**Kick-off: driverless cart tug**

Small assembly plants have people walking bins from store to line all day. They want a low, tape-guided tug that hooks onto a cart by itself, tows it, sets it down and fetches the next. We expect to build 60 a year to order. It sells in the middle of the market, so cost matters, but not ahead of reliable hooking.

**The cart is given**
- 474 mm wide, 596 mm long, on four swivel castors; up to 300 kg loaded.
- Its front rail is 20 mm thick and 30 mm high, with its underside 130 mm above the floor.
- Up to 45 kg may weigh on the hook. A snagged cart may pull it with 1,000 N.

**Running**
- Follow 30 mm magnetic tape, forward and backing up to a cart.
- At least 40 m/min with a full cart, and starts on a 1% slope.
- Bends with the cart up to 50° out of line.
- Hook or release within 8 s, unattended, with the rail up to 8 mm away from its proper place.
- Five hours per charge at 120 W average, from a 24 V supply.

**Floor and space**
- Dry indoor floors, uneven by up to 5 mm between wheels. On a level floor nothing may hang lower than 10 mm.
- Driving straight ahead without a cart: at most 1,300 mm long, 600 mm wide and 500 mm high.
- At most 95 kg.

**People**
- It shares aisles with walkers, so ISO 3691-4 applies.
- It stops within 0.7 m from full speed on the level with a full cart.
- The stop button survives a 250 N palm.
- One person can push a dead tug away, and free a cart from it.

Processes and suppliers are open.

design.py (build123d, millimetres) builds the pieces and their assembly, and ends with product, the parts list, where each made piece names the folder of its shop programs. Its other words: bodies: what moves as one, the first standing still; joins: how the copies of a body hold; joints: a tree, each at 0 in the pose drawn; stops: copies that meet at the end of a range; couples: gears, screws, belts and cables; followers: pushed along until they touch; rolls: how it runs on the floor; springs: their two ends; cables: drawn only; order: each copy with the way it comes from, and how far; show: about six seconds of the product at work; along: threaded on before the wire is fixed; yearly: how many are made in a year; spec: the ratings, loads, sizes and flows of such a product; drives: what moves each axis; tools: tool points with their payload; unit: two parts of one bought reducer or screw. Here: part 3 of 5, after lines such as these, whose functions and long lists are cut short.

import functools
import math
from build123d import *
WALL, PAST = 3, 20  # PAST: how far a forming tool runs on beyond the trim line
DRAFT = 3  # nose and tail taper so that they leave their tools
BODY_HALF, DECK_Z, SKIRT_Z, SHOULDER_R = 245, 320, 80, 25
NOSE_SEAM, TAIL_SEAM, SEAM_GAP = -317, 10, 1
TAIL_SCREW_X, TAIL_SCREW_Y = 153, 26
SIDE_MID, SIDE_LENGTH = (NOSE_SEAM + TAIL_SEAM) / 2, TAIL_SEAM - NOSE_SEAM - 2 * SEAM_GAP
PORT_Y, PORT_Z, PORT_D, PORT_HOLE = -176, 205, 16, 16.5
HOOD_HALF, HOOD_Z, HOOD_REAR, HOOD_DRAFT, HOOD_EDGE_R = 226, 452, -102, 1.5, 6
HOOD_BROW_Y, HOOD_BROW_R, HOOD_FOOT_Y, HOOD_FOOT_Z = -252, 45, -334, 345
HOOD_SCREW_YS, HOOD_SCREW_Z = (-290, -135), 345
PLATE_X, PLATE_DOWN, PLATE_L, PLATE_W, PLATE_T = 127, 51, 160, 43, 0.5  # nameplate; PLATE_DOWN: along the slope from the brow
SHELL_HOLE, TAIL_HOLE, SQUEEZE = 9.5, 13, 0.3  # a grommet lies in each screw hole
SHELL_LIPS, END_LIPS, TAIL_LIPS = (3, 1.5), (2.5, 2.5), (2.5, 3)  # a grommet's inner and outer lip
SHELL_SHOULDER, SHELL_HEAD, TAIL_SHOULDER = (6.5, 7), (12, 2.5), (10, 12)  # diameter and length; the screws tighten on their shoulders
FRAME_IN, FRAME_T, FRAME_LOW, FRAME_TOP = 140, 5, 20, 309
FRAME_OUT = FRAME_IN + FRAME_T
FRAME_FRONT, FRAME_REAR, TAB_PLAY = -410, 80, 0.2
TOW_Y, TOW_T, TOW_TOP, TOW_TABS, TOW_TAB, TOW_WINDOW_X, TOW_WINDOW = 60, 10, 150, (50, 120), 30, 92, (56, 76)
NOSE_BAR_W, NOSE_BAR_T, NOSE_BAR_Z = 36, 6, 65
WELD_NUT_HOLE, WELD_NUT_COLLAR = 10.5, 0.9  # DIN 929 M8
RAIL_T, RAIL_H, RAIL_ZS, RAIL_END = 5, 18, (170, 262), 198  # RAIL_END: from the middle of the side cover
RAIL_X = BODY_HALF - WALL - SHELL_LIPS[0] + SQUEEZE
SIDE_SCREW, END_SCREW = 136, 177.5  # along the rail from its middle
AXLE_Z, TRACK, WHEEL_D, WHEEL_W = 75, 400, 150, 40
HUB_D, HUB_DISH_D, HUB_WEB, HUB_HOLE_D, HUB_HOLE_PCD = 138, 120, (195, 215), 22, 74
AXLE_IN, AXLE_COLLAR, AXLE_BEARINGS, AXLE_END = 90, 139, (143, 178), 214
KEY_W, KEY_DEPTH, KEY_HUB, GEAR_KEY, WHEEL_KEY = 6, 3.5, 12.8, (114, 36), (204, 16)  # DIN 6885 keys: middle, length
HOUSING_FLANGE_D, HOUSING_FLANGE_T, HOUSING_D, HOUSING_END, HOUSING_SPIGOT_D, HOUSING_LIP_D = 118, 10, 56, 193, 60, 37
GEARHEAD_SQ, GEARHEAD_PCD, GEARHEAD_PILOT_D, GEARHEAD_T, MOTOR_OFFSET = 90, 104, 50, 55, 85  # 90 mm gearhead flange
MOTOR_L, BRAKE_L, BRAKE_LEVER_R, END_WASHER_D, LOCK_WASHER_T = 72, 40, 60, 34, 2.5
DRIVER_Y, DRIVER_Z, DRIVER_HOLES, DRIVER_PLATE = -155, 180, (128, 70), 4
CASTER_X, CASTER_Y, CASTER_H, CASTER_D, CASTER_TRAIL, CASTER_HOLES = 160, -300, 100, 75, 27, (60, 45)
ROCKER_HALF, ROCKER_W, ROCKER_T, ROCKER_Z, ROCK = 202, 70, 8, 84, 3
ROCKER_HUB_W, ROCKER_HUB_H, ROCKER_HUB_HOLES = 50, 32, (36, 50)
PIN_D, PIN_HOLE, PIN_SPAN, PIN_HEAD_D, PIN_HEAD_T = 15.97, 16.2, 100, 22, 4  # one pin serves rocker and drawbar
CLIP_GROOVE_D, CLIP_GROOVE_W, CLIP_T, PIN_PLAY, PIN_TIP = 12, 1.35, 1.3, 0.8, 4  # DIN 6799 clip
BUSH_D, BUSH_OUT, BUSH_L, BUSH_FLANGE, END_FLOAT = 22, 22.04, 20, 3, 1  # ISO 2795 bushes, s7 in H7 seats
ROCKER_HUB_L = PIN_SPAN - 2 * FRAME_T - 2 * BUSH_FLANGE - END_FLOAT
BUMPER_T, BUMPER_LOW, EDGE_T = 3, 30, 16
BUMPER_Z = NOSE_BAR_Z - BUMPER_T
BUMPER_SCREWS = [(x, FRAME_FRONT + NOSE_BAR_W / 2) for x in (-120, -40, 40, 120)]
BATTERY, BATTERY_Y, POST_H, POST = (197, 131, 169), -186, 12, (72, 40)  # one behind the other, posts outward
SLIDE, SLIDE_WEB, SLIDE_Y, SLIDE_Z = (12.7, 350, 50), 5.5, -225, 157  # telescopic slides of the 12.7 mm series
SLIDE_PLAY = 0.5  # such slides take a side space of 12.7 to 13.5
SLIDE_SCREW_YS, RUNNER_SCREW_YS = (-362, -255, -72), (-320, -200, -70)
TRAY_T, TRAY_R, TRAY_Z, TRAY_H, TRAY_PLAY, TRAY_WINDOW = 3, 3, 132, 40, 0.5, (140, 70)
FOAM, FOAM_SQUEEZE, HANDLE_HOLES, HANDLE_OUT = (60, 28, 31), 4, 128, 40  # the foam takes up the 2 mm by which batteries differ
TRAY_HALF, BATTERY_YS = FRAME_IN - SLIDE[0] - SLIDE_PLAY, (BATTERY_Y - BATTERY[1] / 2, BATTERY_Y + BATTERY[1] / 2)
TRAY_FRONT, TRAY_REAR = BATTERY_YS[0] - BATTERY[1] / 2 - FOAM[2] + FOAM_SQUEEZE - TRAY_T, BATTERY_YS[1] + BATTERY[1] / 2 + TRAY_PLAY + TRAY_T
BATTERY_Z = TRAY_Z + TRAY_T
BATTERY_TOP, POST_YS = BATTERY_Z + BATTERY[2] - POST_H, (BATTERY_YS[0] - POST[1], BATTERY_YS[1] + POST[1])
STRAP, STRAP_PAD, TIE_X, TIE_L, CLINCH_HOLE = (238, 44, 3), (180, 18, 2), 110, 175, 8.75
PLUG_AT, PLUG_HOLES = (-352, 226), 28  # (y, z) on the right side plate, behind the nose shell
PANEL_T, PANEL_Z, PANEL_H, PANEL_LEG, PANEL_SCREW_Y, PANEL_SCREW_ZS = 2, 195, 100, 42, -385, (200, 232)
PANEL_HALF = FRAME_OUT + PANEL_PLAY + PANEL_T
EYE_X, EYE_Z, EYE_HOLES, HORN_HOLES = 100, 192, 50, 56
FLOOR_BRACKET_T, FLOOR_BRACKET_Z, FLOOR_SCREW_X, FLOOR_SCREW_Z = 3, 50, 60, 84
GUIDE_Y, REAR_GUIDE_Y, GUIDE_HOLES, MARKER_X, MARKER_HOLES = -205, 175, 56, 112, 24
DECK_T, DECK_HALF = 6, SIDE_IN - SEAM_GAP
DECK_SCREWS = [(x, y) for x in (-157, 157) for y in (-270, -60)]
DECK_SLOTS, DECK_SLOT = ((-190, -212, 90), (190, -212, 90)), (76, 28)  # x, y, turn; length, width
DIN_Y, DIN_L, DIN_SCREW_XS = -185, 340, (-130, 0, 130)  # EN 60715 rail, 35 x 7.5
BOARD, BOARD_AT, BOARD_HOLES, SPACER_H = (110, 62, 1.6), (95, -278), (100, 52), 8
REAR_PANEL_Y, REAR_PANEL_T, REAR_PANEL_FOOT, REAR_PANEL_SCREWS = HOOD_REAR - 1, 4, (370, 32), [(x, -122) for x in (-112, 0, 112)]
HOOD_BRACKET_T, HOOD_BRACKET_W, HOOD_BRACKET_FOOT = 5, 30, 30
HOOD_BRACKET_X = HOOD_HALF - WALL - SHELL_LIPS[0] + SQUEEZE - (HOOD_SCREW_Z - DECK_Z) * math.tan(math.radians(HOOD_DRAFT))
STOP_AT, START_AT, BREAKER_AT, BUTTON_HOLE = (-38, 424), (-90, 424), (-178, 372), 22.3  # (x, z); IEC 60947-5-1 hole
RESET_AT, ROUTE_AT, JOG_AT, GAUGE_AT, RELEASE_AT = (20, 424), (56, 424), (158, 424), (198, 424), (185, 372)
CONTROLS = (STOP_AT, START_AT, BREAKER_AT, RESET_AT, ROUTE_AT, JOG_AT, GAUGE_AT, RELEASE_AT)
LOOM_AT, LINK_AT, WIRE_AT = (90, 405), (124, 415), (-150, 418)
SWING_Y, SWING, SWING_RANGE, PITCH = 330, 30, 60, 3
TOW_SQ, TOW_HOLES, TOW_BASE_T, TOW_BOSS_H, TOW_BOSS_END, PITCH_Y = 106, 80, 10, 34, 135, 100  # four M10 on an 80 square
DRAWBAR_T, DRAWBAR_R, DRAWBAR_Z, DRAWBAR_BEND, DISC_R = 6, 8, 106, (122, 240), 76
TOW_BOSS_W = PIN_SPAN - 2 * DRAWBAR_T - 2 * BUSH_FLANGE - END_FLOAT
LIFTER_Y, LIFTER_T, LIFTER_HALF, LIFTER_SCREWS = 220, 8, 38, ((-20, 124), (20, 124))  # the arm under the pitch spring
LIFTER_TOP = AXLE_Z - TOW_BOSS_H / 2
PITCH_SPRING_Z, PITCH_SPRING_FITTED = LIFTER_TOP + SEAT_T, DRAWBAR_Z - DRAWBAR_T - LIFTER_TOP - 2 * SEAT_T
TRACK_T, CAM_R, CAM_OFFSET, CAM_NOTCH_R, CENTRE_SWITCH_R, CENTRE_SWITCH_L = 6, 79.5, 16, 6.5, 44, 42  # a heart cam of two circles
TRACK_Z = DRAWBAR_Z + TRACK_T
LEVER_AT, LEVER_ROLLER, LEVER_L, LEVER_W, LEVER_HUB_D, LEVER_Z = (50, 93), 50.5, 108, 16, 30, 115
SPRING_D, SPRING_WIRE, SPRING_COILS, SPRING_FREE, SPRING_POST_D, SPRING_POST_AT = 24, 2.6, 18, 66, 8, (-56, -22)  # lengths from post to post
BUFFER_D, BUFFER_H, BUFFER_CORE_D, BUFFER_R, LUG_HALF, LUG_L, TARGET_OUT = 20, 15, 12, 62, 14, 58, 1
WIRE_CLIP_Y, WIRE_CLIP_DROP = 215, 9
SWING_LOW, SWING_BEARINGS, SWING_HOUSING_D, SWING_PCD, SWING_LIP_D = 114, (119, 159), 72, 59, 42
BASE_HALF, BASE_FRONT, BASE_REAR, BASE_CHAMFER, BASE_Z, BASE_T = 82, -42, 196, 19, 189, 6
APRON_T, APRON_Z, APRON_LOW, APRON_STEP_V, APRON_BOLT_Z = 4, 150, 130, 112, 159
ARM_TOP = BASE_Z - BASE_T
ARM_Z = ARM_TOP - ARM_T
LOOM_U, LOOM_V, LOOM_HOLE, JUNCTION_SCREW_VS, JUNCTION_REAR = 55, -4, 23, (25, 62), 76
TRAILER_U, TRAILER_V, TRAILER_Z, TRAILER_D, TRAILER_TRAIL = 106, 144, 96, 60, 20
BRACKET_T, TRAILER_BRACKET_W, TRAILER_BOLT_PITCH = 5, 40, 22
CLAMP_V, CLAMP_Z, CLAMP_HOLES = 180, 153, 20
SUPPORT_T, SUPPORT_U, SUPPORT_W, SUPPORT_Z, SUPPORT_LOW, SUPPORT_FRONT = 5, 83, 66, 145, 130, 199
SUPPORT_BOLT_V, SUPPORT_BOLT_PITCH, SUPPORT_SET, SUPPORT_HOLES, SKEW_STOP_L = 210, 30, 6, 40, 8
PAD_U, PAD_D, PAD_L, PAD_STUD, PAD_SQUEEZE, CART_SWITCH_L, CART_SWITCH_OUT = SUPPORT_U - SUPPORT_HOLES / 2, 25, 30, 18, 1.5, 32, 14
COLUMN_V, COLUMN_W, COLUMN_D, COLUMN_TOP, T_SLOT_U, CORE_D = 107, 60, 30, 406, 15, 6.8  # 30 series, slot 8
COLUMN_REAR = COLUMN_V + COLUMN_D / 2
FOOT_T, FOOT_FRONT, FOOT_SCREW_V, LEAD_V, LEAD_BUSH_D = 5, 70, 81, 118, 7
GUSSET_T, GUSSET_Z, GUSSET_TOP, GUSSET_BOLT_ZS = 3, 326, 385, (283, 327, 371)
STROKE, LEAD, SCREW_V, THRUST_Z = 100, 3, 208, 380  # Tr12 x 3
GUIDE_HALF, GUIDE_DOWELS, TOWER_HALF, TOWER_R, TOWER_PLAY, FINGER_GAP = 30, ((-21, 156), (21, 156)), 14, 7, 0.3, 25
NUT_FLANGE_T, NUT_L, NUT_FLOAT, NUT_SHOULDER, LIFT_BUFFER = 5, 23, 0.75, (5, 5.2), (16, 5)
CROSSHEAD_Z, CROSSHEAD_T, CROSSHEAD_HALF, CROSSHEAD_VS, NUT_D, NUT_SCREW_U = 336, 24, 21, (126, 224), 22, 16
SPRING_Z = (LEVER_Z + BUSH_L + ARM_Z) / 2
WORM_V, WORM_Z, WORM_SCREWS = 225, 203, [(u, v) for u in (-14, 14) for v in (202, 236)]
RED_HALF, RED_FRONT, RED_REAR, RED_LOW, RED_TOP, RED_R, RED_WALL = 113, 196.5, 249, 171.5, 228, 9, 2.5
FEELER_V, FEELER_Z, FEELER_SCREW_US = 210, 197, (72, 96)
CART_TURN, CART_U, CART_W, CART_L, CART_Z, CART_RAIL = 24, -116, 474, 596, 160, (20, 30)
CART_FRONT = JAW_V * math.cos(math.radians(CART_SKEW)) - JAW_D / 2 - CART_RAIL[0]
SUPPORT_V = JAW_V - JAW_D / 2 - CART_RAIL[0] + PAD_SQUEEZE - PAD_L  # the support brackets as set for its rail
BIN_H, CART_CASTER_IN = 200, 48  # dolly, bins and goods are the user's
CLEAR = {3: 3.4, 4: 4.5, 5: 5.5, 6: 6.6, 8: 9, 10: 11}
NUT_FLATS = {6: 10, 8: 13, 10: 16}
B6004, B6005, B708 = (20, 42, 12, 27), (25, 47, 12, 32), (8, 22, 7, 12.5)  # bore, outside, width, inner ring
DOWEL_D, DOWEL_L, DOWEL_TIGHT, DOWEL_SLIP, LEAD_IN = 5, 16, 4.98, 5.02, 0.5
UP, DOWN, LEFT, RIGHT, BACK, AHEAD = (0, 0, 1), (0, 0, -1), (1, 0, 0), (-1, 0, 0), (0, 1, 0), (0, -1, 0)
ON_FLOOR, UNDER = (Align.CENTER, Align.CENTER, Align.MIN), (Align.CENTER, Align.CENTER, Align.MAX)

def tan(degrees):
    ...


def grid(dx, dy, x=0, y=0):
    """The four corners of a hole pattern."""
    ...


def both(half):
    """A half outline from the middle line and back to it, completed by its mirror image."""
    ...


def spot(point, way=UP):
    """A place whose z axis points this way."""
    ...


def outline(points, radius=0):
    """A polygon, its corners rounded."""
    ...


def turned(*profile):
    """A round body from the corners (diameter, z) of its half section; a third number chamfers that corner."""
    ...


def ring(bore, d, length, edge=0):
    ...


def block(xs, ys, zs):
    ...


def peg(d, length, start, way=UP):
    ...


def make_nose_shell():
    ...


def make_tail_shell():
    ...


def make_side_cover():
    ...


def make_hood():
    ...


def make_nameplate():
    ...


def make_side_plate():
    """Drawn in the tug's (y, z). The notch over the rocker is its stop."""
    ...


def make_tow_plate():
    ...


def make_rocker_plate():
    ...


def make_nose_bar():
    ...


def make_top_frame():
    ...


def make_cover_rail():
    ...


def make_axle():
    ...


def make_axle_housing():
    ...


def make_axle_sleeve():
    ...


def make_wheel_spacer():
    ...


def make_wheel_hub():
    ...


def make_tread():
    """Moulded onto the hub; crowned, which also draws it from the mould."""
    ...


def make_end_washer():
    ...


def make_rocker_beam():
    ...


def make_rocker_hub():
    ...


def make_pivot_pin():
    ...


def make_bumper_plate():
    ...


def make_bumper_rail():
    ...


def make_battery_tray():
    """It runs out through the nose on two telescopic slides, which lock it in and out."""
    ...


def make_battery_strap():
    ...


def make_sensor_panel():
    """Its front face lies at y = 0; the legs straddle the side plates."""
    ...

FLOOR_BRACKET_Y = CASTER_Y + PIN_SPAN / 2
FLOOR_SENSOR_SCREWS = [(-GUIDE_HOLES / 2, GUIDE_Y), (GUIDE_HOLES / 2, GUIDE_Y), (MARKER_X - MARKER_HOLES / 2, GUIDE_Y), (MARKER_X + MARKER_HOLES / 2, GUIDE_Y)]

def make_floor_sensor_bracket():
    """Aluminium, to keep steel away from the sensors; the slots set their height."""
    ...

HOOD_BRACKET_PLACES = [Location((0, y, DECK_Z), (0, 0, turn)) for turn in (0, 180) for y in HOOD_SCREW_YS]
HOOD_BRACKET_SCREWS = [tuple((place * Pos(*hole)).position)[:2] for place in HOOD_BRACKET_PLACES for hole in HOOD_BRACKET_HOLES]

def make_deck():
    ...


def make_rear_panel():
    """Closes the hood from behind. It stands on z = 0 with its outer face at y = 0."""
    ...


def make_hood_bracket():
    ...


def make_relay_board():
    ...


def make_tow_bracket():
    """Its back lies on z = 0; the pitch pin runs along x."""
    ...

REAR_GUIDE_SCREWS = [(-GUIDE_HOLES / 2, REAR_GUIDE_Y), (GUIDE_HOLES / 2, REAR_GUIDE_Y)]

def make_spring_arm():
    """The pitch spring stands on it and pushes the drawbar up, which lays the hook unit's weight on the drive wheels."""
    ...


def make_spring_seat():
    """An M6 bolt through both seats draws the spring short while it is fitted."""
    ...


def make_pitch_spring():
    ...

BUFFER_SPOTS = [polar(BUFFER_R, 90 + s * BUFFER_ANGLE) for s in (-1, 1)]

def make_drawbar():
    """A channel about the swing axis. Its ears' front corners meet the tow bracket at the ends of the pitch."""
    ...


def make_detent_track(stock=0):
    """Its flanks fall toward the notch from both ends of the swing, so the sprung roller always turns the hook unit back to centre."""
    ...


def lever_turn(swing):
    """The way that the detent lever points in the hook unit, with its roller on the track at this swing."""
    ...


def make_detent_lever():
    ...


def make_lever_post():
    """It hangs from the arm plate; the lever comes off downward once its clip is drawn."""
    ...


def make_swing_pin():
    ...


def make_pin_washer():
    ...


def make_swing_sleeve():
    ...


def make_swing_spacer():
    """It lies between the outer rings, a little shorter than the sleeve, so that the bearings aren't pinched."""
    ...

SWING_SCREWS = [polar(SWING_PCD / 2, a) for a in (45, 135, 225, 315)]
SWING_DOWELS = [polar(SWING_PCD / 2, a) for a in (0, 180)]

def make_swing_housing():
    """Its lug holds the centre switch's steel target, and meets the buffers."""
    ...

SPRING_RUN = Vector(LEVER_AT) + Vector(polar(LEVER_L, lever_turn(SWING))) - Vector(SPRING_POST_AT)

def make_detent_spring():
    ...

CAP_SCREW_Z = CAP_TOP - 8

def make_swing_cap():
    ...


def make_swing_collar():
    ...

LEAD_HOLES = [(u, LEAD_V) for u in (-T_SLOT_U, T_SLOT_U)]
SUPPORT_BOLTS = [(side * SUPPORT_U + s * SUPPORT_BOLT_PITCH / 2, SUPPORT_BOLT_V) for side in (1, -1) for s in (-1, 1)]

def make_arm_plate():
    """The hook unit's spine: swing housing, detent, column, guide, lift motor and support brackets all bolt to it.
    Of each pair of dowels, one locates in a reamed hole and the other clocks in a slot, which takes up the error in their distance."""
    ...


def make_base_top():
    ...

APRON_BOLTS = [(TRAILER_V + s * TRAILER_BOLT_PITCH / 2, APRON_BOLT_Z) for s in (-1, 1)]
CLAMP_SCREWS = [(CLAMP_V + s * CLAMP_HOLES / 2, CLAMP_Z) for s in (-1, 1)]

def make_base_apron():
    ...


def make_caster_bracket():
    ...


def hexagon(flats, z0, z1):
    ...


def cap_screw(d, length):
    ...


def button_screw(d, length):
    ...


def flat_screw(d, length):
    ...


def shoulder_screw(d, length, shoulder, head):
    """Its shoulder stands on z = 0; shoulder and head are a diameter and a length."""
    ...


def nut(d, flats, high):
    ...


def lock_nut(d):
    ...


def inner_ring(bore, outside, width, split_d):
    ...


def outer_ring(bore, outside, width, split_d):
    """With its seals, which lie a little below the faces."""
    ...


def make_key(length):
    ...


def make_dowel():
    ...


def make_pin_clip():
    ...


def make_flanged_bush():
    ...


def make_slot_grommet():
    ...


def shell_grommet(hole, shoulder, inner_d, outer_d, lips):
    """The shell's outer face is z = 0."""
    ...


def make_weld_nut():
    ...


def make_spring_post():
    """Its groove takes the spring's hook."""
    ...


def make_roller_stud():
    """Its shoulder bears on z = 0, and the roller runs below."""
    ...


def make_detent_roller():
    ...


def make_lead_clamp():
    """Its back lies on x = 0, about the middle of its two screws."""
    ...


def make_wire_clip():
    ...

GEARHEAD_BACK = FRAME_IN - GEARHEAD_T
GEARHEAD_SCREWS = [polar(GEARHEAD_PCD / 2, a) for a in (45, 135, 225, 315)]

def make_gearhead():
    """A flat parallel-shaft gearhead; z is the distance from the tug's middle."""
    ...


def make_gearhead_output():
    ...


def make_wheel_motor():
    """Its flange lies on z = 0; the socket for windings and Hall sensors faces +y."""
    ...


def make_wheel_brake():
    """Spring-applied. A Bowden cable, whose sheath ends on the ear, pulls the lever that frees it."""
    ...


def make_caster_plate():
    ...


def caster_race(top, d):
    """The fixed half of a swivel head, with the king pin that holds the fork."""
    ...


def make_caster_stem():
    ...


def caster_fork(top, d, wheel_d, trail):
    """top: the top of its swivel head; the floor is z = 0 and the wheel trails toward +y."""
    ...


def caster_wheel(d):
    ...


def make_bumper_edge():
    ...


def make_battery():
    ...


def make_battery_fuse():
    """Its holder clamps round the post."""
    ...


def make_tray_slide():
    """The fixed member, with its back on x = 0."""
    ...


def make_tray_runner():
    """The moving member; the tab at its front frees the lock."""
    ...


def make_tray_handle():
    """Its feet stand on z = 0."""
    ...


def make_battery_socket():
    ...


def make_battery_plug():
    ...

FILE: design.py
def make_wheel_driver():
    """Its heat plate lies on z = 0; keyed sockets along its top edge."""
    with BuildPart() as driver:
        with BuildSketch():
            RectangleRounded(DRIVER_HOLES[0] + 12, DRIVER_HOLES[1] + 14, 4)
            with Locations(*grid(*DRIVER_HOLES)):
                Circle(CLEAR[4] / 2, mode=Mode.SUBTRACT)
        extrude(amount=DRIVER_PLATE)
        Box(112, 76, 34, align=ON_FLOOR)
        with Locations((0, 0, 34)):
            with GridLocations(10, 0, 9, 1):
                Box(2, 60, 6, align=ON_FLOOR)
        with Locations(*[(x, 42, 22) for x in (-40, 0, 40)]):
            Box(26, 8, 14)
    return driver.part


def sensor_case(size, pitch):
    """A case below z = 0, with two tapped holes in the face that it hangs by."""
    with BuildPart() as case:
        Box(*size, align=UNDER)
        chamfer(case.edges().group_by(Axis.Z)[0], 2)
        with GridLocations(pitch, 0, 2, 1):
            Hole(4 / 2, 10)
    return case.part


def make_obstacle_sensor():
    return sensor_case((66, 38, 18), EYE_HOLES) + [peg(20, 2, (x, 0, -18), DOWN) for x in (-14, 14)]


def make_horn():
    return sensor_case((HORN_HOLES + 12, 16, 10), HORN_HOLES) + turned((0, 0), (46, 0), (46, -24, 2), (34, -24), (10, -14), (0, -14))


def make_din_rail():
    with BuildPart() as rail:
        with BuildSketch(Plane.YZ):
            add(outline([(-13.5, 0), (13.5, 0), (13.5, 6.5), (17.5, 6.5), (17.5, 7.5), (12.5, 7.5), (12.5, 1), (-12.5, 1), (-12.5, 7.5), (-17.5, 7.5), (-17.5, 6.5), (-13.5, 6.5)]))
        extrude(amount=DIN_L / 2, both=True)
        with Locations(*[(x, 0) for x in DIN_SCREW_XS]):
            Hole(CLEAR[4] / 2)
    return rail.part


LEDGE_H, LEDGE_Y = 42, 34  # the rail units' terminal rows: over the deck, and to each side of the rail


@functools.cache
def rail_unit(width, high, ways):
    """A unit whose foot clips round the rail, with a row of terminals in front and behind."""
    with BuildPart() as unit:
        with BuildSketch(Plane.YZ):
            add(outline(both([(17.5, 7.5), (17.5, 6.5), (15.5, 6.5), (15.5, 3), (LEDGE_Y + 8, 3), (LEDGE_Y + 8, LEDGE_H), (23, LEDGE_H), (23, high)])))
        extrude(amount=width / 2, both=True)
        with Locations(*[spot((0, s * (LEDGE_Y + 8), LEDGE_H - 8), (0, s, 0)) for s in (-1, 1)]):
            with Locations(*[Location(Plane.XY) * Pos(0, (k - (ways - 1) / 2) * width / ways) for k in range(ways)]):
                Hole(1.8, 3)
        with Locations((0, 0, high)):
            Box(width - 6, 26, 1, align=UNDER, mode=Mode.SUBTRACT)
    return unit.part


def panel_part(d, depth, *head):
    """Its threaded barrel goes through a panel whose outer face is z = 0; head: corners (diameter, z) of what shows."""
    return turned((0, -depth), (d - 2, -depth), (d - 2, -12), (d, -12), (d, 0), *head, (0, head[-1][1]))


def make_stop_button():
    return panel_part(22, 42, (29, 0), (29, 5, 1), (22, 5), (22, 18))


def make_stop_knob():
    return turned((0, 18), (22, 18), (22, 28), (32, 29), (32, 33), (27, 36), (14, 38), (0, 38.5))


def push_button():
    return panel_part(22, 36, (29, 0), (29, 8, 1), (22, 8), (22, 11, 1))


def selector():
    return panel_part(22, 36, (29, 0), (29, 6, 1)) + block((-3, 3), (-12, 12), (6, 15))


def make_release_handle():
    return panel_part(22, 40, (29, 0), (29, 5, 1), (10, 5), (10, 20))


def make_release_knob():
    return turned((0, 20), (20, 20), (34, 25), (34, 32, 2), (0, 32))


def gland(d, cable, flats, high):
    with BuildPart() as body:
        add(turned((cable, -9), (d, -9), (d, 0), (flats, 0), (flats, high, flats / 6), (cable, high)))
        add(hexagon(flats + 0.5, 0, 4) - peg(cable, 4, (0, 0, 0)))
    return body.part


LINK_PLUG_OUT, LINK_PLUG_L = 17, 60


def make_link_plug():
    """An angled metal plug; z = 0 is the side cover's face."""
    with BuildPart() as plug:
        add(turned((0, 9.5), (12, 9.5), (12, 4), (15, 4), (15, 11), (13, 11), (13, 23, 2), (0, 23)))
        with Locations(spot((0, 0, LINK_PLUG_OUT), BACK)):
            add(turned((0, 0), (11, 0), (11, 34), (12.5, 34), (12.5, 44), (10, 46), (10, LINK_PLUG_L), (0, LINK_PLUG_L)))
    return plug.part


def barrel_switch(length):
    """Its sensing face is z = 0."""
    return turned((0, -length), (6.5, -length), (6.5, 2 - length), (8, 2 - length), (8, 0, 0.4), (0, 0))


def make_junction_box():
    with BuildPart() as box:
        add(block((-15, 17), (-14, JUNCTION_REAR - LOOM_V), (-26, 0)))
        fillet(box.edges().filter_by(Axis.Z), 4)
        add(turned((0, 0), (LOOM_HOLE - 1, 0), (LOOM_HOLE - 1, 24, 1.5), (0, 24)))
        with Locations(*[(0, v - LOOM_V) for v in JUNCTION_SCREW_VS]):
            Hole(CLEAR[4] / 2)
    return box.part


def make_limit_switch():
    """It lies in a slot of the column, whose face is z = 0."""
    with BuildPart() as switch:
        with BuildSketch(Plane.XZ):
            add(outline(both([(3.9, 0), (3.9, -2.2), (7, -2.2), (7, -4.6), (4, -8)])))
        extrude(amount=12, both=True)
        Hole(3 / 2)
    return switch.part


WORM_TOP, JOURNAL_LOW, JOURNAL_PLAY = ARM_TOP + 40, ARM_TOP + 26, 0.25  # the screw's foot is only driven, and has play all round


def make_lift_gearbox():
    with BuildPart() as case:
        add(block((-20, 20), (SCREW_V - 18, WORM_V + 19), (ARM_TOP, WORM_TOP)))
        fillet(case.edges().filter_by(Axis.Z), 3)
        with Locations((0, SCREW_V)):
            add(turned((0, ARM_TOP + 2), (16.2, ARM_TOP + 2), (16.2, WORM_Z - 5), (30, WORM_Z - 5), (30, WORM_Z + 5), (16.2, WORM_Z + 5), (16.2, WORM_TOP), (0, WORM_TOP)), mode=Mode.SUBTRACT)
        with Locations(*[spot((u, v, ARM_TOP), DOWN) for u, v in WORM_SCREWS]):
            Hole(4 / 2, 10)
    return case.part


def journal_flat():
    return block((3, 5), (-4, 4), (JOURNAL_LOW, WORM_TOP))


def make_lift_gearbox_output():
    wheel = turned((0, ARM_TOP + 2.2), (16, ARM_TOP + 2.2), (16, WORM_Z - 4.8), (29, WORM_Z - 4.8), (29, WORM_Z + 4.8), (16, WORM_Z + 4.8), (16, WORM_TOP), (0, WORM_TOP))
    return wheel - (peg(8 + 2 * JOURNAL_PLAY, WORM_TOP, (0, 0, JOURNAL_LOW - 1)) - block((3 + JOURNAL_PLAY, 5), (-5, 5), (ARM_TOP, WORM_TOP)))


def make_lift_motor():
    return turned((0, 0), (38, 0), (38, 80, 2), (14, 80), (14, 84), (0, 84))


SCREW_TOP = THRUST_Z + 2 * B708[2] + 10


def make_lift_screw():
    """A 4 mm key in its top winds it by hand."""
    shaft = turned((0, JOURNAL_LOW), (8, JOURNAL_LOW, LEAD_IN), (8, WORM_TOP + 1), (12, WORM_TOP + 1), (12, THRUST_Z), (8, THRUST_Z), (8, SCREW_TOP, LEAD_IN), (0, SCREW_TOP))
    return shaft - journal_flat() - hexagon(4, SCREW_TOP - 5, SCREW_TOP)


def make_lift_nut():
    with BuildPart() as flanged:
        Cylinder(CROSSHEAD_HALF, NUT_FLANGE_T, align=UNDER)
        Box(2 * CROSSHEAD_HALF, 24, NUT_FLANGE_T, align=UNDER, mode=Mode.INTERSECT)
        Cylinder(NUT_D / 2, NUT_L, align=ON_FLOOR)
        Hole(12.1 / 2)
        with Locations((-NUT_SCREW_U, 0), (NUT_SCREW_U, 0)):
            Hole(NUT_SHOULDER[0] / 2 + NUT_FLOAT)
    return flanged.part


FEELER_BASE_U, FEELER_H = RED_HALF - 7, 28


def make_feeler_switch():
    with BuildPart() as switch:
        add(block((62, FEELER_BASE_U), (FEELER_V - 9, FEELER_V + 21), (ARM_TOP, ARM_TOP + FEELER_H)))
        with Locations(*[(u, FEELER_V + 14, ARM_TOP) for u in FEELER_SCREW_US]):
            Hole(CLEAR[4] / 2)
        with Locations(spot((FEELER_BASE_U, FEELER_V, FEELER_Z), LEFT)):
            Hole(10 / 2, 10)
    return switch.part


def make_feeler():
    """A sheathed spring rod that stands out beside the cart, and stops the tug if it is brushed."""
    with BuildPart() as feeler:
        with BuildLine() as run:
            Spline((0, 0), (34, -8), (80, -19), (116, -16), (174, 4), tangents=[(1, 0), (1, 0.45)])
        with BuildSketch(Plane.YZ):
            Circle(8 / 2)
        sweep(path=run.line)
        with Locations(spot((0, 0, 0), LEFT)):
            add(turned((0, -9), (10, -9), (10, 0), (14, 0), (14, 9), (11, 17), (0, 17)))
    return feeler.part


# ======== The user's cart

CART_CASTERS = grid(CART_W - 2 * CART_CASTER_IN, CART_L - 2 * CART_CASTER_IN)
BIN_SPOTS = grid(CART_W / 2, CART_L / 2)
BIN_W, BIN_L, BIN_RIM = CART_W / 2 - 3, CART_L / 2 - 3, 26


def make_dolly():
    rail, low = CART_RAIL[0], CART_Z - CART_RAIL[1]
    with BuildPart() as dolly:
        with BuildSketch(Plane.XY.offset(low)):
            RectangleRounded(CART_W, CART_L, 8)
            with GridLocations((CART_W - rail) / 2, (CART_L - rail) / 2, 2, 2):
                Rectangle((CART_W - 3 * rail) / 2, (CART_L - 3 * rail) / 2, mode=Mode.SUBTRACT)
        extrude(amount=CART_RAIL[1])
        for x, y in CART_CASTERS:
            add(block((x - 38, x + 38), (y - 38, y + 38), (CASTER_H - 3, low + 6)))
            add(caster_race(CASTER_H - 3, 50).translate((x, y, 0)))
    return dolly.part


def make_bin():
    with BuildPart() as box:
        with BuildSketch():
            RectangleRounded(BIN_W, BIN_L, 5)
        extrude(amount=BIN_H)
        add(block((4 - BIN_W / 2, BIN_W / 2 - 4), (4 - BIN_L / 2, BIN_L / 2 - 4), (4, BIN_H - 4)), mode=Mode.SUBTRACT)
        with Locations((0, 0, BIN_H)):
            Box(BIN_W - 2 * BIN_RIM, BIN_L - 2 * BIN_RIM, 4, align=UNDER, mode=Mode.SUBTRACT)
        with BuildSketch(Plane.XZ):
            with Locations((0, BIN_H - 38)):
                RectangleRounded(74, 28, 4)
        extrude(amount=BIN_L, both=True, mode=Mode.SUBTRACT)
    return box.part


def make_goods():
    """Two rows of flat packs."""
    with BuildPart() as goods:
        Box(164, 228, BIN_H / 2, align=ON_FLOOR)
        with GridLocations(21, 116, 8, 2):
            Box(17, 112, BIN_H - 8, align=ON_FLOOR)
    return goods.part


# ======== Where things stand

ARM = Location((0, SWING_Y, 0), (0, 0, SWING))
BAR = Location((0, SWING_Y, 0))
CART = BAR * Rot(0, 0, CART_TURN) * Pos(CART_U, CART_FRONT + CART_L / 2)
DRIVES = [Location(Plane((0, 0, AXLE_Z), x_dir=BACK, z_dir=LEFT)), Location(Plane((0, 0, AXLE_Z), x_dir=DOWN, z_dir=RIGHT))]  # one motor above the axle, one ahead
SIDES = [Location((0, SIDE_MID, 0), (0, 0, turn)) for turn in (0, 180)]
CASTERS = [Pos(x, CASTER_Y) for x in (CASTER_X, -CASTER_X)]
TRAILERS = [Pos((ARM * Pos(u, TRAILER_V)).position) for u in (TRAILER_U, -TRAILER_U)]
CART_SWIVELS = [Pos((CART * Pos(*xy)).position) for xy in CART_CASTERS]
DRIVERS = [Location(Plane((s * FRAME_OUT, DRIVER_Y, DRIVER_Z), x_dir=(0, s, 0), z_dir=(s, 0, 0))) for s in (1, -1)]
PINS = [spot((0, CASTER_Y + PIN_SPAN / 2, ROCKER_Z), BACK), spot((PIN_SPAN / 2, PITCH_Y, AXLE_Z), LEFT)]
PANEL_Y = FRAME_FRONT - 2 * PANEL_T
EYES = [Location(Plane((x, PANEL_Y, EYE_Z), x_dir=LEFT, z_dir=BACK)) for x in (EYE_X, -EYE_X, 0)]
PORTS = [side * Location(Plane((BODY_HALF, PORT_Y - SIDE_MID, PORT_Z), x_dir=DOWN, z_dir=LEFT)) for side in SIDES]
SLOPE = math.degrees(math.atan2(HOOD_Z - HOOD_FOOT_Z, HOOD_BROW_Y - HOOD_FOOT_Y))
NAMEPLATE = Location((PLATE_X, HOOD_BROW_Y, HOOD_Z), (SLOPE, 0, 0)) * Pos(0, -PLATE_DOWN)
LIMITS = [ARM * Location(Plane((u, COLUMN_REAR, CROSSHEAD_Z + CROSSHEAD_T / 2 - drop), x_dir=LEFT, z_dir=BACK)) for u, drop in ((T_SLOT_U, 0), (-T_SLOT_U, STROKE))]
GUSSET_BOLTS = [ARM * Location(Plane((s * COLUMN_W / 2, COLUMN_V, z), x_dir=BACK, z_dir=(s, 0, 0))) for s in (1, -1) for z in GUSSET_BOLT_ZS]
APRON_PLACES = [ARM * spot((s * (BASE_HALF + BRACKET_T), v, z), (s, 0, 0)) for s in (1, -1) for v, z in APRON_BOLTS]
SUPPORT_PLACES = [ARM * spot((u, v, ARM_Z - SUPPORT_T), DOWN) for u, v in SUPPORT_BOLTS]
PADS, CART_SWITCHES, SKEW_STOPS = ([ARM * Location(Plane((s * u, SUPPORT_V, SUPPORT_Z), x_dir=LEFT, z_dir=BACK)) for s in (1, -1)] for u in (PAD_U, SUPPORT_U, PAD_U + SUPPORT_HOLES))
LEVER = ARM * Location((*LEVER_AT, LEVER_Z), (0, 0, lever_turn(SWING)))
DETENT_SPRING = ARM * spot((*SPRING_POST_AT, SPRING_Z), SPRING_RUN) * Pos(0, 0, SPRING_POST_D / 2)
SLIDES = [Location((x, SLIDE_Y, SLIDE_Z), (0, turn, 0)) for x, turn in ((FRAME_IN, 180), (-FRAME_IN, 0))]
FOAM_Z = BATTERY_Z + TRAY_R + 2 + FOAM[1] / 2
FOAM_PLACES = [*(Location(Plane((s * (TRAY_HALF - TRAY_T), y, FOAM_Z), x_dir=BACK, z_dir=(-s, 0, 0))) for s in (1, -1) for y in BATTERY_YS),
               Location(Plane((0, TRAY_FRONT + TRAY_T, FOAM_Z), x_dir=LEFT, z_dir=BACK))]
PLUG = Location(Plane((-FRAME_IN, *PLUG_AT), x_dir=DOWN, z_dir=LEFT))
WIRE_CLIP = Location(Plane((-PIN_SPAN / 2, WIRE_CLIP_Y, AXLE_Z), x_dir=AHEAD, z_dir=RIGHT))
RAIL_UNITS = {"plus": (-153, 27, 52, 3), "minus": (-125, 27, 52, 3), "fuse": (-97, 27, 68, 3), "contactor 1": (-64.5, 36, 74, 4), "contactor 2": (-27.5, 36, 74, 4),
              "drive fuse": (0.5, 18, 68, 2), "safety relay": (33, 45, 80, 6), "plc": (111.5, 110, 76, 14)}  # x on the rail, width, height, terminals in a row

# Each shell screw: the point on its shell's outer face, the way that face looks, and the side it is on
SHELL_FIXINGS = [((s * (BODY_HALF - abs(y - seam) * tan(DRAFT) * abs(lean)), y, z), (s, lean * tan(DRAFT), 0), s)
                 for y, seam, lean in ((SIDE_MID + END_SCREW, TAIL_SEAM, 1), (SIDE_MID - END_SCREW, NOSE_SEAM, -1), (SIDE_MID - SIDE_SCREW, 0, 0), (SIDE_MID + SIDE_SCREW, 0, 0))
                 for s in (1, -1) for z in RAIL_ZS]
SHELL_FIXINGS += [((s * (HOOD_HALF - (HOOD_SCREW_Z - DECK_Z) * tan(HOOD_DRAFT)), y, HOOD_SCREW_Z), (s, 0, tan(HOOD_DRAFT)), s) for s in (1, -1) for y in HOOD_SCREW_YS]
TAIL_FIXINGS = [Pos(x, TAIL_SCREW_Y, DECK_Z - (TAIL_SCREW_Y - TAIL_SEAM) * tan(DRAFT)) for x in (TAIL_SCREW_X, -TAIL_SCREW_X)]
SHELL_SEATS = [spot((s * (HOOD_BRACKET_X if z > DECK_Z else RAIL_X), y, z), (s, 0, 0)) for (_, y, z), _, s in SHELL_FIXINGS]
TAIL_SEATS = [Pos(x, TAIL_SCREW_Y, FRAME_TOP) for x in (TAIL_SCREW_X, -TAIL_SCREW_X)]
STRAP_Z = BATTERY_TOP + STRAP_PAD[2] - SQUEEZE


def on_panel(xz, inside=False):
    return spot((xz[0], REAR_PANEL_Y - REAR_PANEL_T * inside, xz[1]), AHEAD if inside else BACK)


def on_rail(name):
    x, *sizes = RAIL_UNITS[name]
    return Pos(x, DIN_Y, DECK_Z) * rail_unit(*sizes)


def flat(points, z, way=UP, frame=Location()):
    """Places at one height."""
    return [frame * spot((x, y, z), way) for x, y in points]


def along(places, z):
    """The same places, moved along their own axes."""
    return [place * Pos(0, 0, z) for place in places]


def at(places, piece):
    return [place * piece for place in places]


if __name__ == "__main__":
    assembly = Compound(children=[
        # Frame
        *at([Location(Plane.YZ.offset(x)) for x in (FRAME_IN, -FRAME_OUT)], make_side_plate()),  # Side plate
        Location(Plane.XZ.offset(-TOW_Y - TOW_T)) * make_tow_plate(),  # Tow plate-1
        *at([Location(Plane.XZ.offset(-CASTER_Y - y)) for y in (PIN_SPAN / 2, FRAME_T - PIN_SPAN / 2)], make_rocker_plate()),  # Rocker plate
        Pos(0, FRAME_FRONT + NOSE_BAR_W / 2, NOSE_BAR_Z) * make_nose_bar(),  # Nose bar-1
        Pos(0, 0, FRAME_TOP) * make_top_frame(),  # Top frame-1
        *at([p * Rot(180, 0, 30) for p in TAIL_SEATS], make_weld_nut()),  # Weld nut
        *at([side * Pos(0, 0, z) for side in SIDES for z in RAIL_ZS], make_cover_rail()),  # Cover rail
        # Wheel drives
        *at(DRIVES, make_axle_housing()),  # Axle housing
        *at(DRIVES, make_axle()),  # Axle
        *at([d * Pos(0, 0, z) for d in DRIVES for z in AXLE_BEARINGS], inner_ring(*B6004)),  # Axle bearing inner
        *at([d * Pos(0, 0, z) for d in DRIVES for z in AXLE_BEARINGS], outer_ring(*B6004)),  # Axle bearing outer
        *at(along(DRIVES, AXLE_BEARINGS[0] + B6004[2]), make_axle_sleeve()),  # Axle sleeve
        *at(along(DRIVES, AXLE_BEARINGS[1] + B6004[2]), make_wheel_spacer()),  # Wheel spacer
        *at(along(DRIVES, GEAR_KEY[0]), make_key(GEAR_KEY[1])),  # Gearhead key
        *at(along(DRIVES, WHEEL_KEY[0]), make_key(WHEEL_KEY[1])),  # Wheel key
        *at(DRIVES, make_wheel_hub()),  # Wheel hub
        *at(along(DRIVES, TRACK / 2), make_tread()),  # Tread
        *at(along(DRIVES, HUB_WEB[1]), make_end_washer()),  # End washer
        *at(along(DRIVES, HUB_WEB[1] + FRAME_T), ring(8.7, 13.5, LOCK_WASHER_T)),  # Axle lock washer
        *at(along(DRIVES, HUB_WEB[1] + FRAME_T + LOCK_WASHER_T), cap_screw(8, 20)),  # Axle screw
        *at(DRIVES, make_gearhead()),  # Gearhead
        *at(DRIVES, make_gearhead_output()),  # Gearhead output
        *at([d * Pos(0, MOTOR_OFFSET, GEARHEAD_BACK) for d in DRIVES], make_wheel_motor()),  # Wheel motor
        *at([d * Pos(0, MOTOR_OFFSET, GEARHEAD_BACK - MOTOR_L) for d in DRIVES], make_wheel_brake()),  # Wheel brake

        *at([p for d in DRIVES for p in flat(GEARHEAD_SCREWS, FRAME_OUT + HOUSING_FLANGE_T, frame=d)], cap_screw(8, 30)),  # Gearhead screw
        *at(DRIVERS, make_wheel_driver()),  # Wheel driver
        *at([p for d in DRIVERS for p in flat(grid(*DRIVER_HOLES), DRIVER_PLATE, frame=d)], cap_screw(4, 8)),  # Driver screw
        # Rocker and front casters
        Pos(0, CASTER_Y, CASTER_H) * make_rocker_beam(),  # Rocker beam-1
        Location(Plane.XZ.offset(-CASTER_Y)) * Pos(0, ROCKER_Z) * make_rocker_hub(),  # Rocker hub-1
        *at(flat(grid(*ROCKER_HUB_HOLES, 0, CASTER_Y), CASTER_H + ROCKER_T), cap_screw(6, 20)),  # Rocker hub screw
        *at([spot((0, CASTER_Y + s * ROCKER_HUB_L / 2, ROCKER_Z), (0, s, 0)) for s in (1, -1)], make_flanged_bush()),  # Rocker bush
        *at(PINS, make_pivot_pin()),  # Pivot pin
        *at(along(PINS, -PIN_SPAN - PIN_PLAY - (CLIP_GROOVE_W + CLIP_T) / 2), make_pin_clip()),  # Pin clip
        *at(CASTERS, make_caster_plate()),  # Caster plate
        *at(CASTERS, caster_fork(CASTER_H - 3, 50, CASTER_D, CASTER_TRAIL)),  # Caster fork
        *at([c * spot((0, CASTER_TRAIL, CASTER_D / 2), LEFT) for c in CASTERS], caster_wheel(CASTER_D)),  # Caster wheel
        *at([p for c in CASTERS for p in flat(grid(*CASTER_HOLES), CASTER_H - 3, DOWN, c)], cap_screw(8, 12)),  # Caster screw
        # Bumper and sensors
        Pos(0, 0, BUMPER_Z) * make_bumper_plate(),  # Bumper plate-1
        Pos(0, 0, BUMPER_LOW) * make_bumper_rail(),  # Bumper rail-1
        Location() * make_bumper_edge(),  # Bumper edge-1
        *at(flat(BUMPER_SCREWS, BUMPER_Z, DOWN), cap_screw(6, 10)),  # Bumper screw
        Location() * make_floor_sensor_bracket(),  # Floor sensor bracket-1
        *at([spot((x, FLOOR_BRACKET_Y + FLOOR_BRACKET_T, FLOOR_SCREW_Z), BACK) for x in (-FLOOR_SCREW_X, FLOOR_SCREW_X)], cap_screw(5, 8)),  # Floor bracket screw
        *at([Pos(0, GUIDE_Y, FLOOR_BRACKET_Z), Pos(0, REAR_GUIDE_Y, LIFTER_TOP - LIFTER_T)], sensor_case((165, 30, 25), GUIDE_HOLES)),  # Guide sensor
        Pos(MARKER_X, GUIDE_Y, FLOOR_BRACKET_Z) * sensor_case((40, 30, 25), MARKER_HOLES),  # Marker sensor-1
        *at(flat(FLOOR_SENSOR_SCREWS, FLOOR_BRACKET_Z + FLOOR_BRACKET_T), cap_screw(4, 12)),  # Floor sensor screw
        Pos(0, PANEL_Y, PANEL_Z) * make_sensor_panel(),  # Sensor panel-1
        *at([spot((s * PANEL_HALF, PANEL_SCREW_Y, z), (s, 0, 0)) for s in (1, -1) for z in PANEL_SCREW_ZS], cap_screw(5, 8)),  # Sensor panel screw
        *at(EYES[:2], make_obstacle_sensor()),  # Obstacle sensor
        EYES[2] * make_horn(),  # Horn-1
        *at([e * Pos(s * pitch / 2, 0, PANEL_T) for e, pitch in zip(EYES, (EYE_HOLES, EYE_HOLES, HORN_HOLES)) for s in (1, -1)], cap_screw(4, 10)),  # Front sensor screw
        # Batteries
        Pos(0, 0, TRAY_Z) * make_battery_tray(),  # Battery tray-1
        *at(SLIDES, make_tray_slide()),  # Tray slide
        *at([slide * Pos(SLIDE_PLAY, 0) for slide in SLIDES], make_tray_runner()),  # Tray runner
        *at([spot((s * FRAME_OUT, y, SLIDE_Z), (s, 0, 0)) for s in (1, -1) for y in SLIDE_SCREW_YS], button_screw(4, 10)),  # Slide screw
        *at([spot((s * (TRAY_HALF - TRAY_T), y, SLIDE_Z), (-s, 0, 0)) for s in (1, -1) for y in RUNNER_SCREW_YS], button_screw(4, 8)),  # Runner screw
        Location(Plane((0, TRAY_FRONT, SLIDE_Z), x_dir=LEFT, z_dir=AHEAD)) * make_tray_handle(),  # Tray handle-1
        *at([spot((s * HANDLE_HOLES / 2, TRAY_FRONT + TRAY_T, SLIDE_Z), BACK) for s in (1, -1)], button_screw(5, 12)),  # Handle screw
        *at(FOAM_PLACES, Box(*FOAM, align=ON_FLOOR)),  # Battery foam
        *at([Pos(x, BATTERY_Y, TRAY_Z) * Rot(180, 0, 0) for x in (-TIE_X, TIE_X)], turned((6, -0.9), (CLINCH_HOLE, -0.9), (CLINCH_HOLE, 0), (11, 0), (11, 4), (6, 4))),  # Tray nut
        *at([Location((0, y, BATTERY_Z), (0, 0, turn)) for y, turn in zip(BATTERY_YS, (0, 180))], make_battery()),  # Battery
        Pos(-POST[0], POST_YS[0], BATTERY_TOP) * make_battery_fuse(),  # Battery fuse-1
        *at([Pos(x, BATTERY_Y, TRAY_Z - 2.5 + TIE_L) for x in (-TIE_X, TIE_X)], turned((0, -TIE_L), (6, -TIE_L, 0.5), (6, 0, 0.5), (0, 0))),  # Tie rod
        *at([Pos(0, BATTERY_Y + s * (STRAP[1] - STRAP_PAD[1]) / 2, STRAP_Z) for s in (1, -1)], Box(*STRAP_PAD, align=UNDER)),  # Strap pad
        Pos(0, BATTERY_Y, STRAP_Z) * make_battery_strap(),  # Battery strap-1
        *at([Pos(x, BATTERY_Y, STRAP_Z + STRAP[2]) for x in (-TIE_X, TIE_X)], lock_nut(6)),  # Strap nut
        PLUG * make_battery_socket(),  # Battery socket-1
        PLUG * make_battery_plug(),  # Battery plug-1
        *at([PLUG * Pos(0, s * PLUG_HOLES / 2, 19) for s in (-1, 1)], cap_screw(3, 25)),  # Battery socket screw
        # Control deck
        Pos(0, 0, DECK_Z - DECK_T) * make_deck(),  # Deck-1
        *at(flat(DECK_SCREWS, DECK_Z), flat_screw(5, 12)),  # Deck screw
        *at([Location((x, y, DECK_Z - DECK_T), (0, 0, turn)) for x, y, turn in DECK_SLOTS], make_slot_grommet()),  # Deck grommet
        Pos(0, DIN_Y, DECK_Z) * make_din_rail(),  # DIN rail-1
        *at(flat([(x, DIN_Y) for x in DIN_SCREW_XS], DECK_Z + 1), button_screw(4, 6)),  # DIN rail screw
        on_rail("plus"),  # Plus block-1
        on_rail("minus"),  # Minus block-1
        on_rail("fuse"),  # Fuse block-1
        *[on_rail(name) for name in ("contactor 1", "contactor 2")],  # Contactor
        on_rail("drive fuse"),  # Drive fuse block-1
        on_rail("safety relay"),  # Safety relay-1
        on_rail("plc"),  # PLC-1
        *at(flat(grid(*BOARD_HOLES, *BOARD_AT), DECK_Z), hexagon(5.5, 0, SPACER_H) + peg(3, 6, (0, 0, 0), DOWN) - peg(3, 6, (0, 0, SPACER_H), DOWN)),  # Board spacer
        Pos(*BOARD_AT, DECK_Z + SPACER_H) * make_relay_board(),  # Relay board-1
        *at(flat(grid(*BOARD_HOLES, *BOARD_AT), DECK_Z + SPACER_H + BOARD[2]), cap_screw(3, 6)),  # Board screw
        Pos(0, REAR_PANEL_Y, DECK_Z) * make_rear_panel(),  # Rear panel-1
        *at(flat(REAR_PANEL_SCREWS, DECK_Z + REAR_PANEL_T), cap_screw(4, 10)),  # Rear panel screw
        on_panel(STOP_AT) * make_stop_button(),  # Stop button-1
        on_panel(STOP_AT) * make_stop_knob(),  # Stop knob-1
        on_panel(START_AT) * push_button(),  # Start button-1
        on_panel(RESET_AT) * push_button(),  # Reset button-1
        on_panel(ROUTE_AT) * selector(),  # Route switch-1
        on_panel(JOG_AT) * selector(),  # Hook switch-1
        on_panel(GAUGE_AT) * panel_part(22, 36, (29, 0), (29, 8, 1)),  # Battery gauge-1
        on_panel(RELEASE_AT) * make_release_handle(),  # Release handle-1
        on_panel(RELEASE_AT) * make_release_knob(),  # Release knob-1
        on_panel(BREAKER_AT) * panel_part(22, 40, (29, 0), (29, 6, 1), (14, 6), (14, 16, 1)),  # Main breaker-1
        *at([on_panel(xz, True) for xz in CONTROLS], nut(22, 27, 5)),  # Button nut
        on_panel(LOOM_AT) * gland(25, 18, 29, 20),  # Loom gland-1
        on_panel(LOOM_AT, True) * nut(25, 30, 5),  # Loom gland nut-1
        on_panel(LINK_AT) * gland(16, 9, 19, 16),  # Link gland-1
        on_panel(WIRE_AT) * gland(12, 4, 15, 14),  # Wire gland-1
        on_panel(WIRE_AT, True) * nut(12, 15, 4),  # Wire gland nut-1
        *at([on_panel(LINK_AT, True), *(p * spot((0, 0, -WALL), DOWN) for p in PORTS)], nut(16, 20, 4)),  # Socket nut
        *at(HOOD_BRACKET_PLACES, make_hood_bracket()),  # Hood bracket
        *at(flat(HOOD_BRACKET_SCREWS, DECK_Z + HOOD_BRACKET_T), cap_screw(4, 10)),  # Hood bracket screw
        # Shells
        Location() * make_tail_shell(),  # Tail shell-1
        Location() * make_nose_shell(),  # Nose shell-1
        *at(SIDES, make_side_cover()),  # Side cover
        Location() * make_hood(),  # Hood-1
        NAMEPLATE * make_nameplate(),  # Nameplate-1
        *at([spot(point, way) for point, way, _ in SHELL_FIXINGS[:8]], shell_grommet(SHELL_HOLE, SHELL_SHOULDER, RAIL_H, SHELL_HEAD[0], END_LIPS)),  # End grommet
        *at([spot(point, way) for point, way, _ in SHELL_FIXINGS[8:]], shell_grommet(SHELL_HOLE, SHELL_SHOULDER, RAIL_H, SHELL_HEAD[0], SHELL_LIPS)),  # Shell grommet
        *at(SHELL_SEATS, shoulder_screw(5, 6, SHELL_SHOULDER, SHELL_HEAD)),  # Shell screw
        *at([p * Rot(-DRAFT, 0, 0) for p in TAIL_FIXINGS], shell_grommet(TAIL_HOLE, TAIL_SHOULDER, 22, 18, TAIL_LIPS)),  # Tail grommet
        *at(along(TAIL_SEATS, WELD_NUT_COLLAR), shoulder_screw(8, 13, TAIL_SHOULDER, (16, 7))),  # Tail screw
        PORTS[0] * panel_part(PORT_D, 20, (20, 0), (20, 4), (12, 4), (12, 9)),  # Link socket-1
        PORTS[0] * make_link_plug(),  # Link plug-1
        PORTS[1] * panel_part(PORT_D, 20, (21, 0), (21, 5, 1)),  # Charge socket-1
        # Drawbar and swing joint
        Location(Plane((0, TOW_Y + TOW_T, AXLE_Z), x_dir=LEFT, z_dir=BACK)) * make_tow_bracket(),  # Tow bracket-1
        *at([spot((x, TOW_Y + TOW_T + TOW_BASE_T, z), BACK) for x, z in grid(TOW_HOLES, TOW_HOLES, 0, AXLE_Z)], cap_screw(10, 20)),  # Tow screw
        *at([spot((s * TOW_BOSS_W / 2, PITCH_Y, AXLE_Z), (s, 0, 0)) for s in (1, -1)], make_flanged_bush()),  # Tow bush
        Pos(0, 0, LIFTER_TOP - LIFTER_T) * make_spring_arm(),  # Spring arm-1
        *at(flat(LIFTER_SCREWS, LIFTER_TOP - LIFTER_T, DOWN), cap_screw(8, 20)),  # Spring arm screw
        *at([spot((0, LIFTER_Y, LIFTER_TOP)), spot((0, LIFTER_Y, DRAWBAR_Z - DRAWBAR_T), DOWN)], make_spring_seat()),  # Spring seat
        Pos(0, LIFTER_Y, PITCH_SPRING_Z) * make_pitch_spring(),  # Pitch spring-1
        *at(flat(REAR_GUIDE_SCREWS, LIFTER_TOP), cap_screw(4, 16)),  # Rear sensor screw
        BAR * make_drawbar(),  # Drawbar-1
        BAR * Pos(0, 0, DRAWBAR_Z) * make_detent_track(),  # Detent track-1
        *at(flat(BUFFER_SPOTS, TRACK_Z + 0.5, frame=BAR), ring(BUFFER_CORE_D, BUFFER_D, BUFFER_H - 1)),  # Swing buffer
        *at(flat(BUFFER_SPOTS, TRACK_Z, frame=BAR), ring(8.2, BUFFER_CORE_D, BUFFER_H)),  # Buffer core
        *at(flat(BUFFER_SPOTS, TRACK_Z + BUFFER_H, frame=BAR), cap_screw(8, 40)),  # Buffer bolt
        *at(flat(BUFFER_SPOTS, DRAWBAR_Z - DRAWBAR_T, DOWN, BAR), lock_nut(8)),  # Buffer nut
        BAR * make_swing_pin(),  # Swing pin-1
        BAR * Pos(0, 0, DRAWBAR_Z - DRAWBAR_T - FRAME_T) * make_pin_washer(),  # Pin washer-1
        BAR * spot((0, 0, DRAWBAR_Z - DRAWBAR_T - FRAME_T), DOWN) * cap_screw(12, 25),  # Swing pin screw-1
        *at([BAR * Pos(0, 0, z) for z in SWING_BEARINGS], inner_ring(*B6005)),  # Swing bearing inner
        *at([BAR * Pos(0, 0, z) for z in SWING_BEARINGS], outer_ring(*B6005)),  # Swing bearing outer
        BAR * Pos(0, 0, SWING_BEARINGS[0] + B6005[2]) * make_swing_sleeve(),  # Swing sleeve-1
        BAR * Pos(0, 0, SWING_BEARINGS[0] + B6005[2]) * make_swing_spacer(),  # Swing spacer-1
        BAR * make_swing_cap(),  # Swing cap-1
        BAR * Pos(0, 0, CAP_SCREW_Z) * cap_screw(8, 35),  # Swing cap screw-1
        ARM * Pos(0, 0, BASE_Z) * make_swing_collar(),  # Swing collar-1
        ARM * make_swing_housing(),  # Swing housing-1
        ARM * Pos(*LEVER_AT) * make_lever_post(),  # Lever post-1
        ARM * Pos(*LEVER_AT, ARM_TOP) * flat_screw(8, 25),  # Lever post screw-1
        LEVER * make_detent_lever(),  # Detent lever-1
        LEVER * ring(16.04, BUSH_OUT, BUSH_L, 0.3),  # Lever bush-1
        ARM * Location((*LEVER_AT, LEVER_Z - (CLIP_GROOVE_W + CLIP_T) / 2), (0, 0, -90)) * make_pin_clip(),  # Lever clip-1
        LEVER * Pos(LEVER_ROLLER, 0) * make_roller_stud(),  # Roller stud-1
        LEVER * Pos(LEVER_ROLLER, 0) * make_detent_roller(),  # Detent roller-1
        *at([LEVER * Pos(LEVER_L, 0, BUSH_L), ARM * spot((*SPRING_POST_AT, ARM_Z), DOWN)], make_spring_post()),  # Spring post
        DETENT_SPRING * make_detent_spring(),  # Detent spring-1
        ARM * Pos(0, CENTRE_SWITCH_R, SWING_LOW - TARGET_OUT) * make_dowel(),  # Target pin-1
        BAR * Pos(0, CENTRE_SWITCH_R, TRACK_Z) * barrel_switch(CENTRE_SWITCH_L),  # Centre switch-1
        *at(along(CART_SWITCHES, CART_SWITCH_OUT), barrel_switch(CART_SWITCH_L)),  # Cart switch
        *at([BAR * spot((0, CENTRE_SWITCH_R, DRAWBAR_Z - DRAWBAR_T), DOWN), *(p * spot((0, 0, -SUPPORT_T), DOWN) for p in CART_SWITCHES)], nut(8, NUT_FLATS[8], 4)),  # Switch nut
        WIRE_CLIP * make_wire_clip(),  # Wire clip-1
        WIRE_CLIP * Pos(0, 0, 2) * button_screw(4, 8),  # Wire clip screw-1
        # Hook unit
        ARM * Pos(0, 0, ARM_Z) * make_arm_plate(),  # Arm plate-1
        *at(flat([*SWING_DOWELS, *GUIDE_DOWELS], ARM_Z - DOWEL_L / 2, frame=ARM), make_dowel()),  # Dowel
        *at(flat(SWING_SCREWS, ARM_TOP, frame=ARM), flat_screw(6, 25)),  # Swing housing screw
        ARM * Pos(0, 0, ARM_TOP) * make_base_top(),  # Base top-1
        *at(flat(LEAD_HOLES, ARM_TOP, frame=ARM), ring(3.2, LEAD_BUSH_D, BASE_T)),  # Lead bush
        ARM * make_base_apron(),  # Base apron-1
        *at([ARM * Location((0, TRAILER_V, 0), (0, 0, turn)) for turn in (0, 180)], make_caster_bracket()),  # Caster bracket
        *at(APRON_PLACES, cap_screw(6, 20)),  # Bracket bolt
        *at([p * spot((0, 0, -BRACKET_T - APRON_T), DOWN) for p in APRON_PLACES], lock_nut(6)),  # Bracket nut
        *at([ARM * Location((s * (BASE_HALF - APRON_T), CLAMP_V, CLAMP_Z), (0, 0, 90 - 90 * s)) for s in (1, -1)], make_lead_clamp()),  # Lead clamp
        *at([ARM * spot((s * BASE_HALF, v, z), (s, 0, 0)) for s in (1, -1) for v, z in CLAMP_SCREWS], button_screw(4, 10)),  # Lead clamp screw
        *at(TRAILERS, make_caster_stem()),  # Hook caster stem
        *at(TRAILERS, caster_fork(TRAILER_Z - 5, 40, TRAILER_D, TRAILER_TRAIL)),  # Hook caster fork
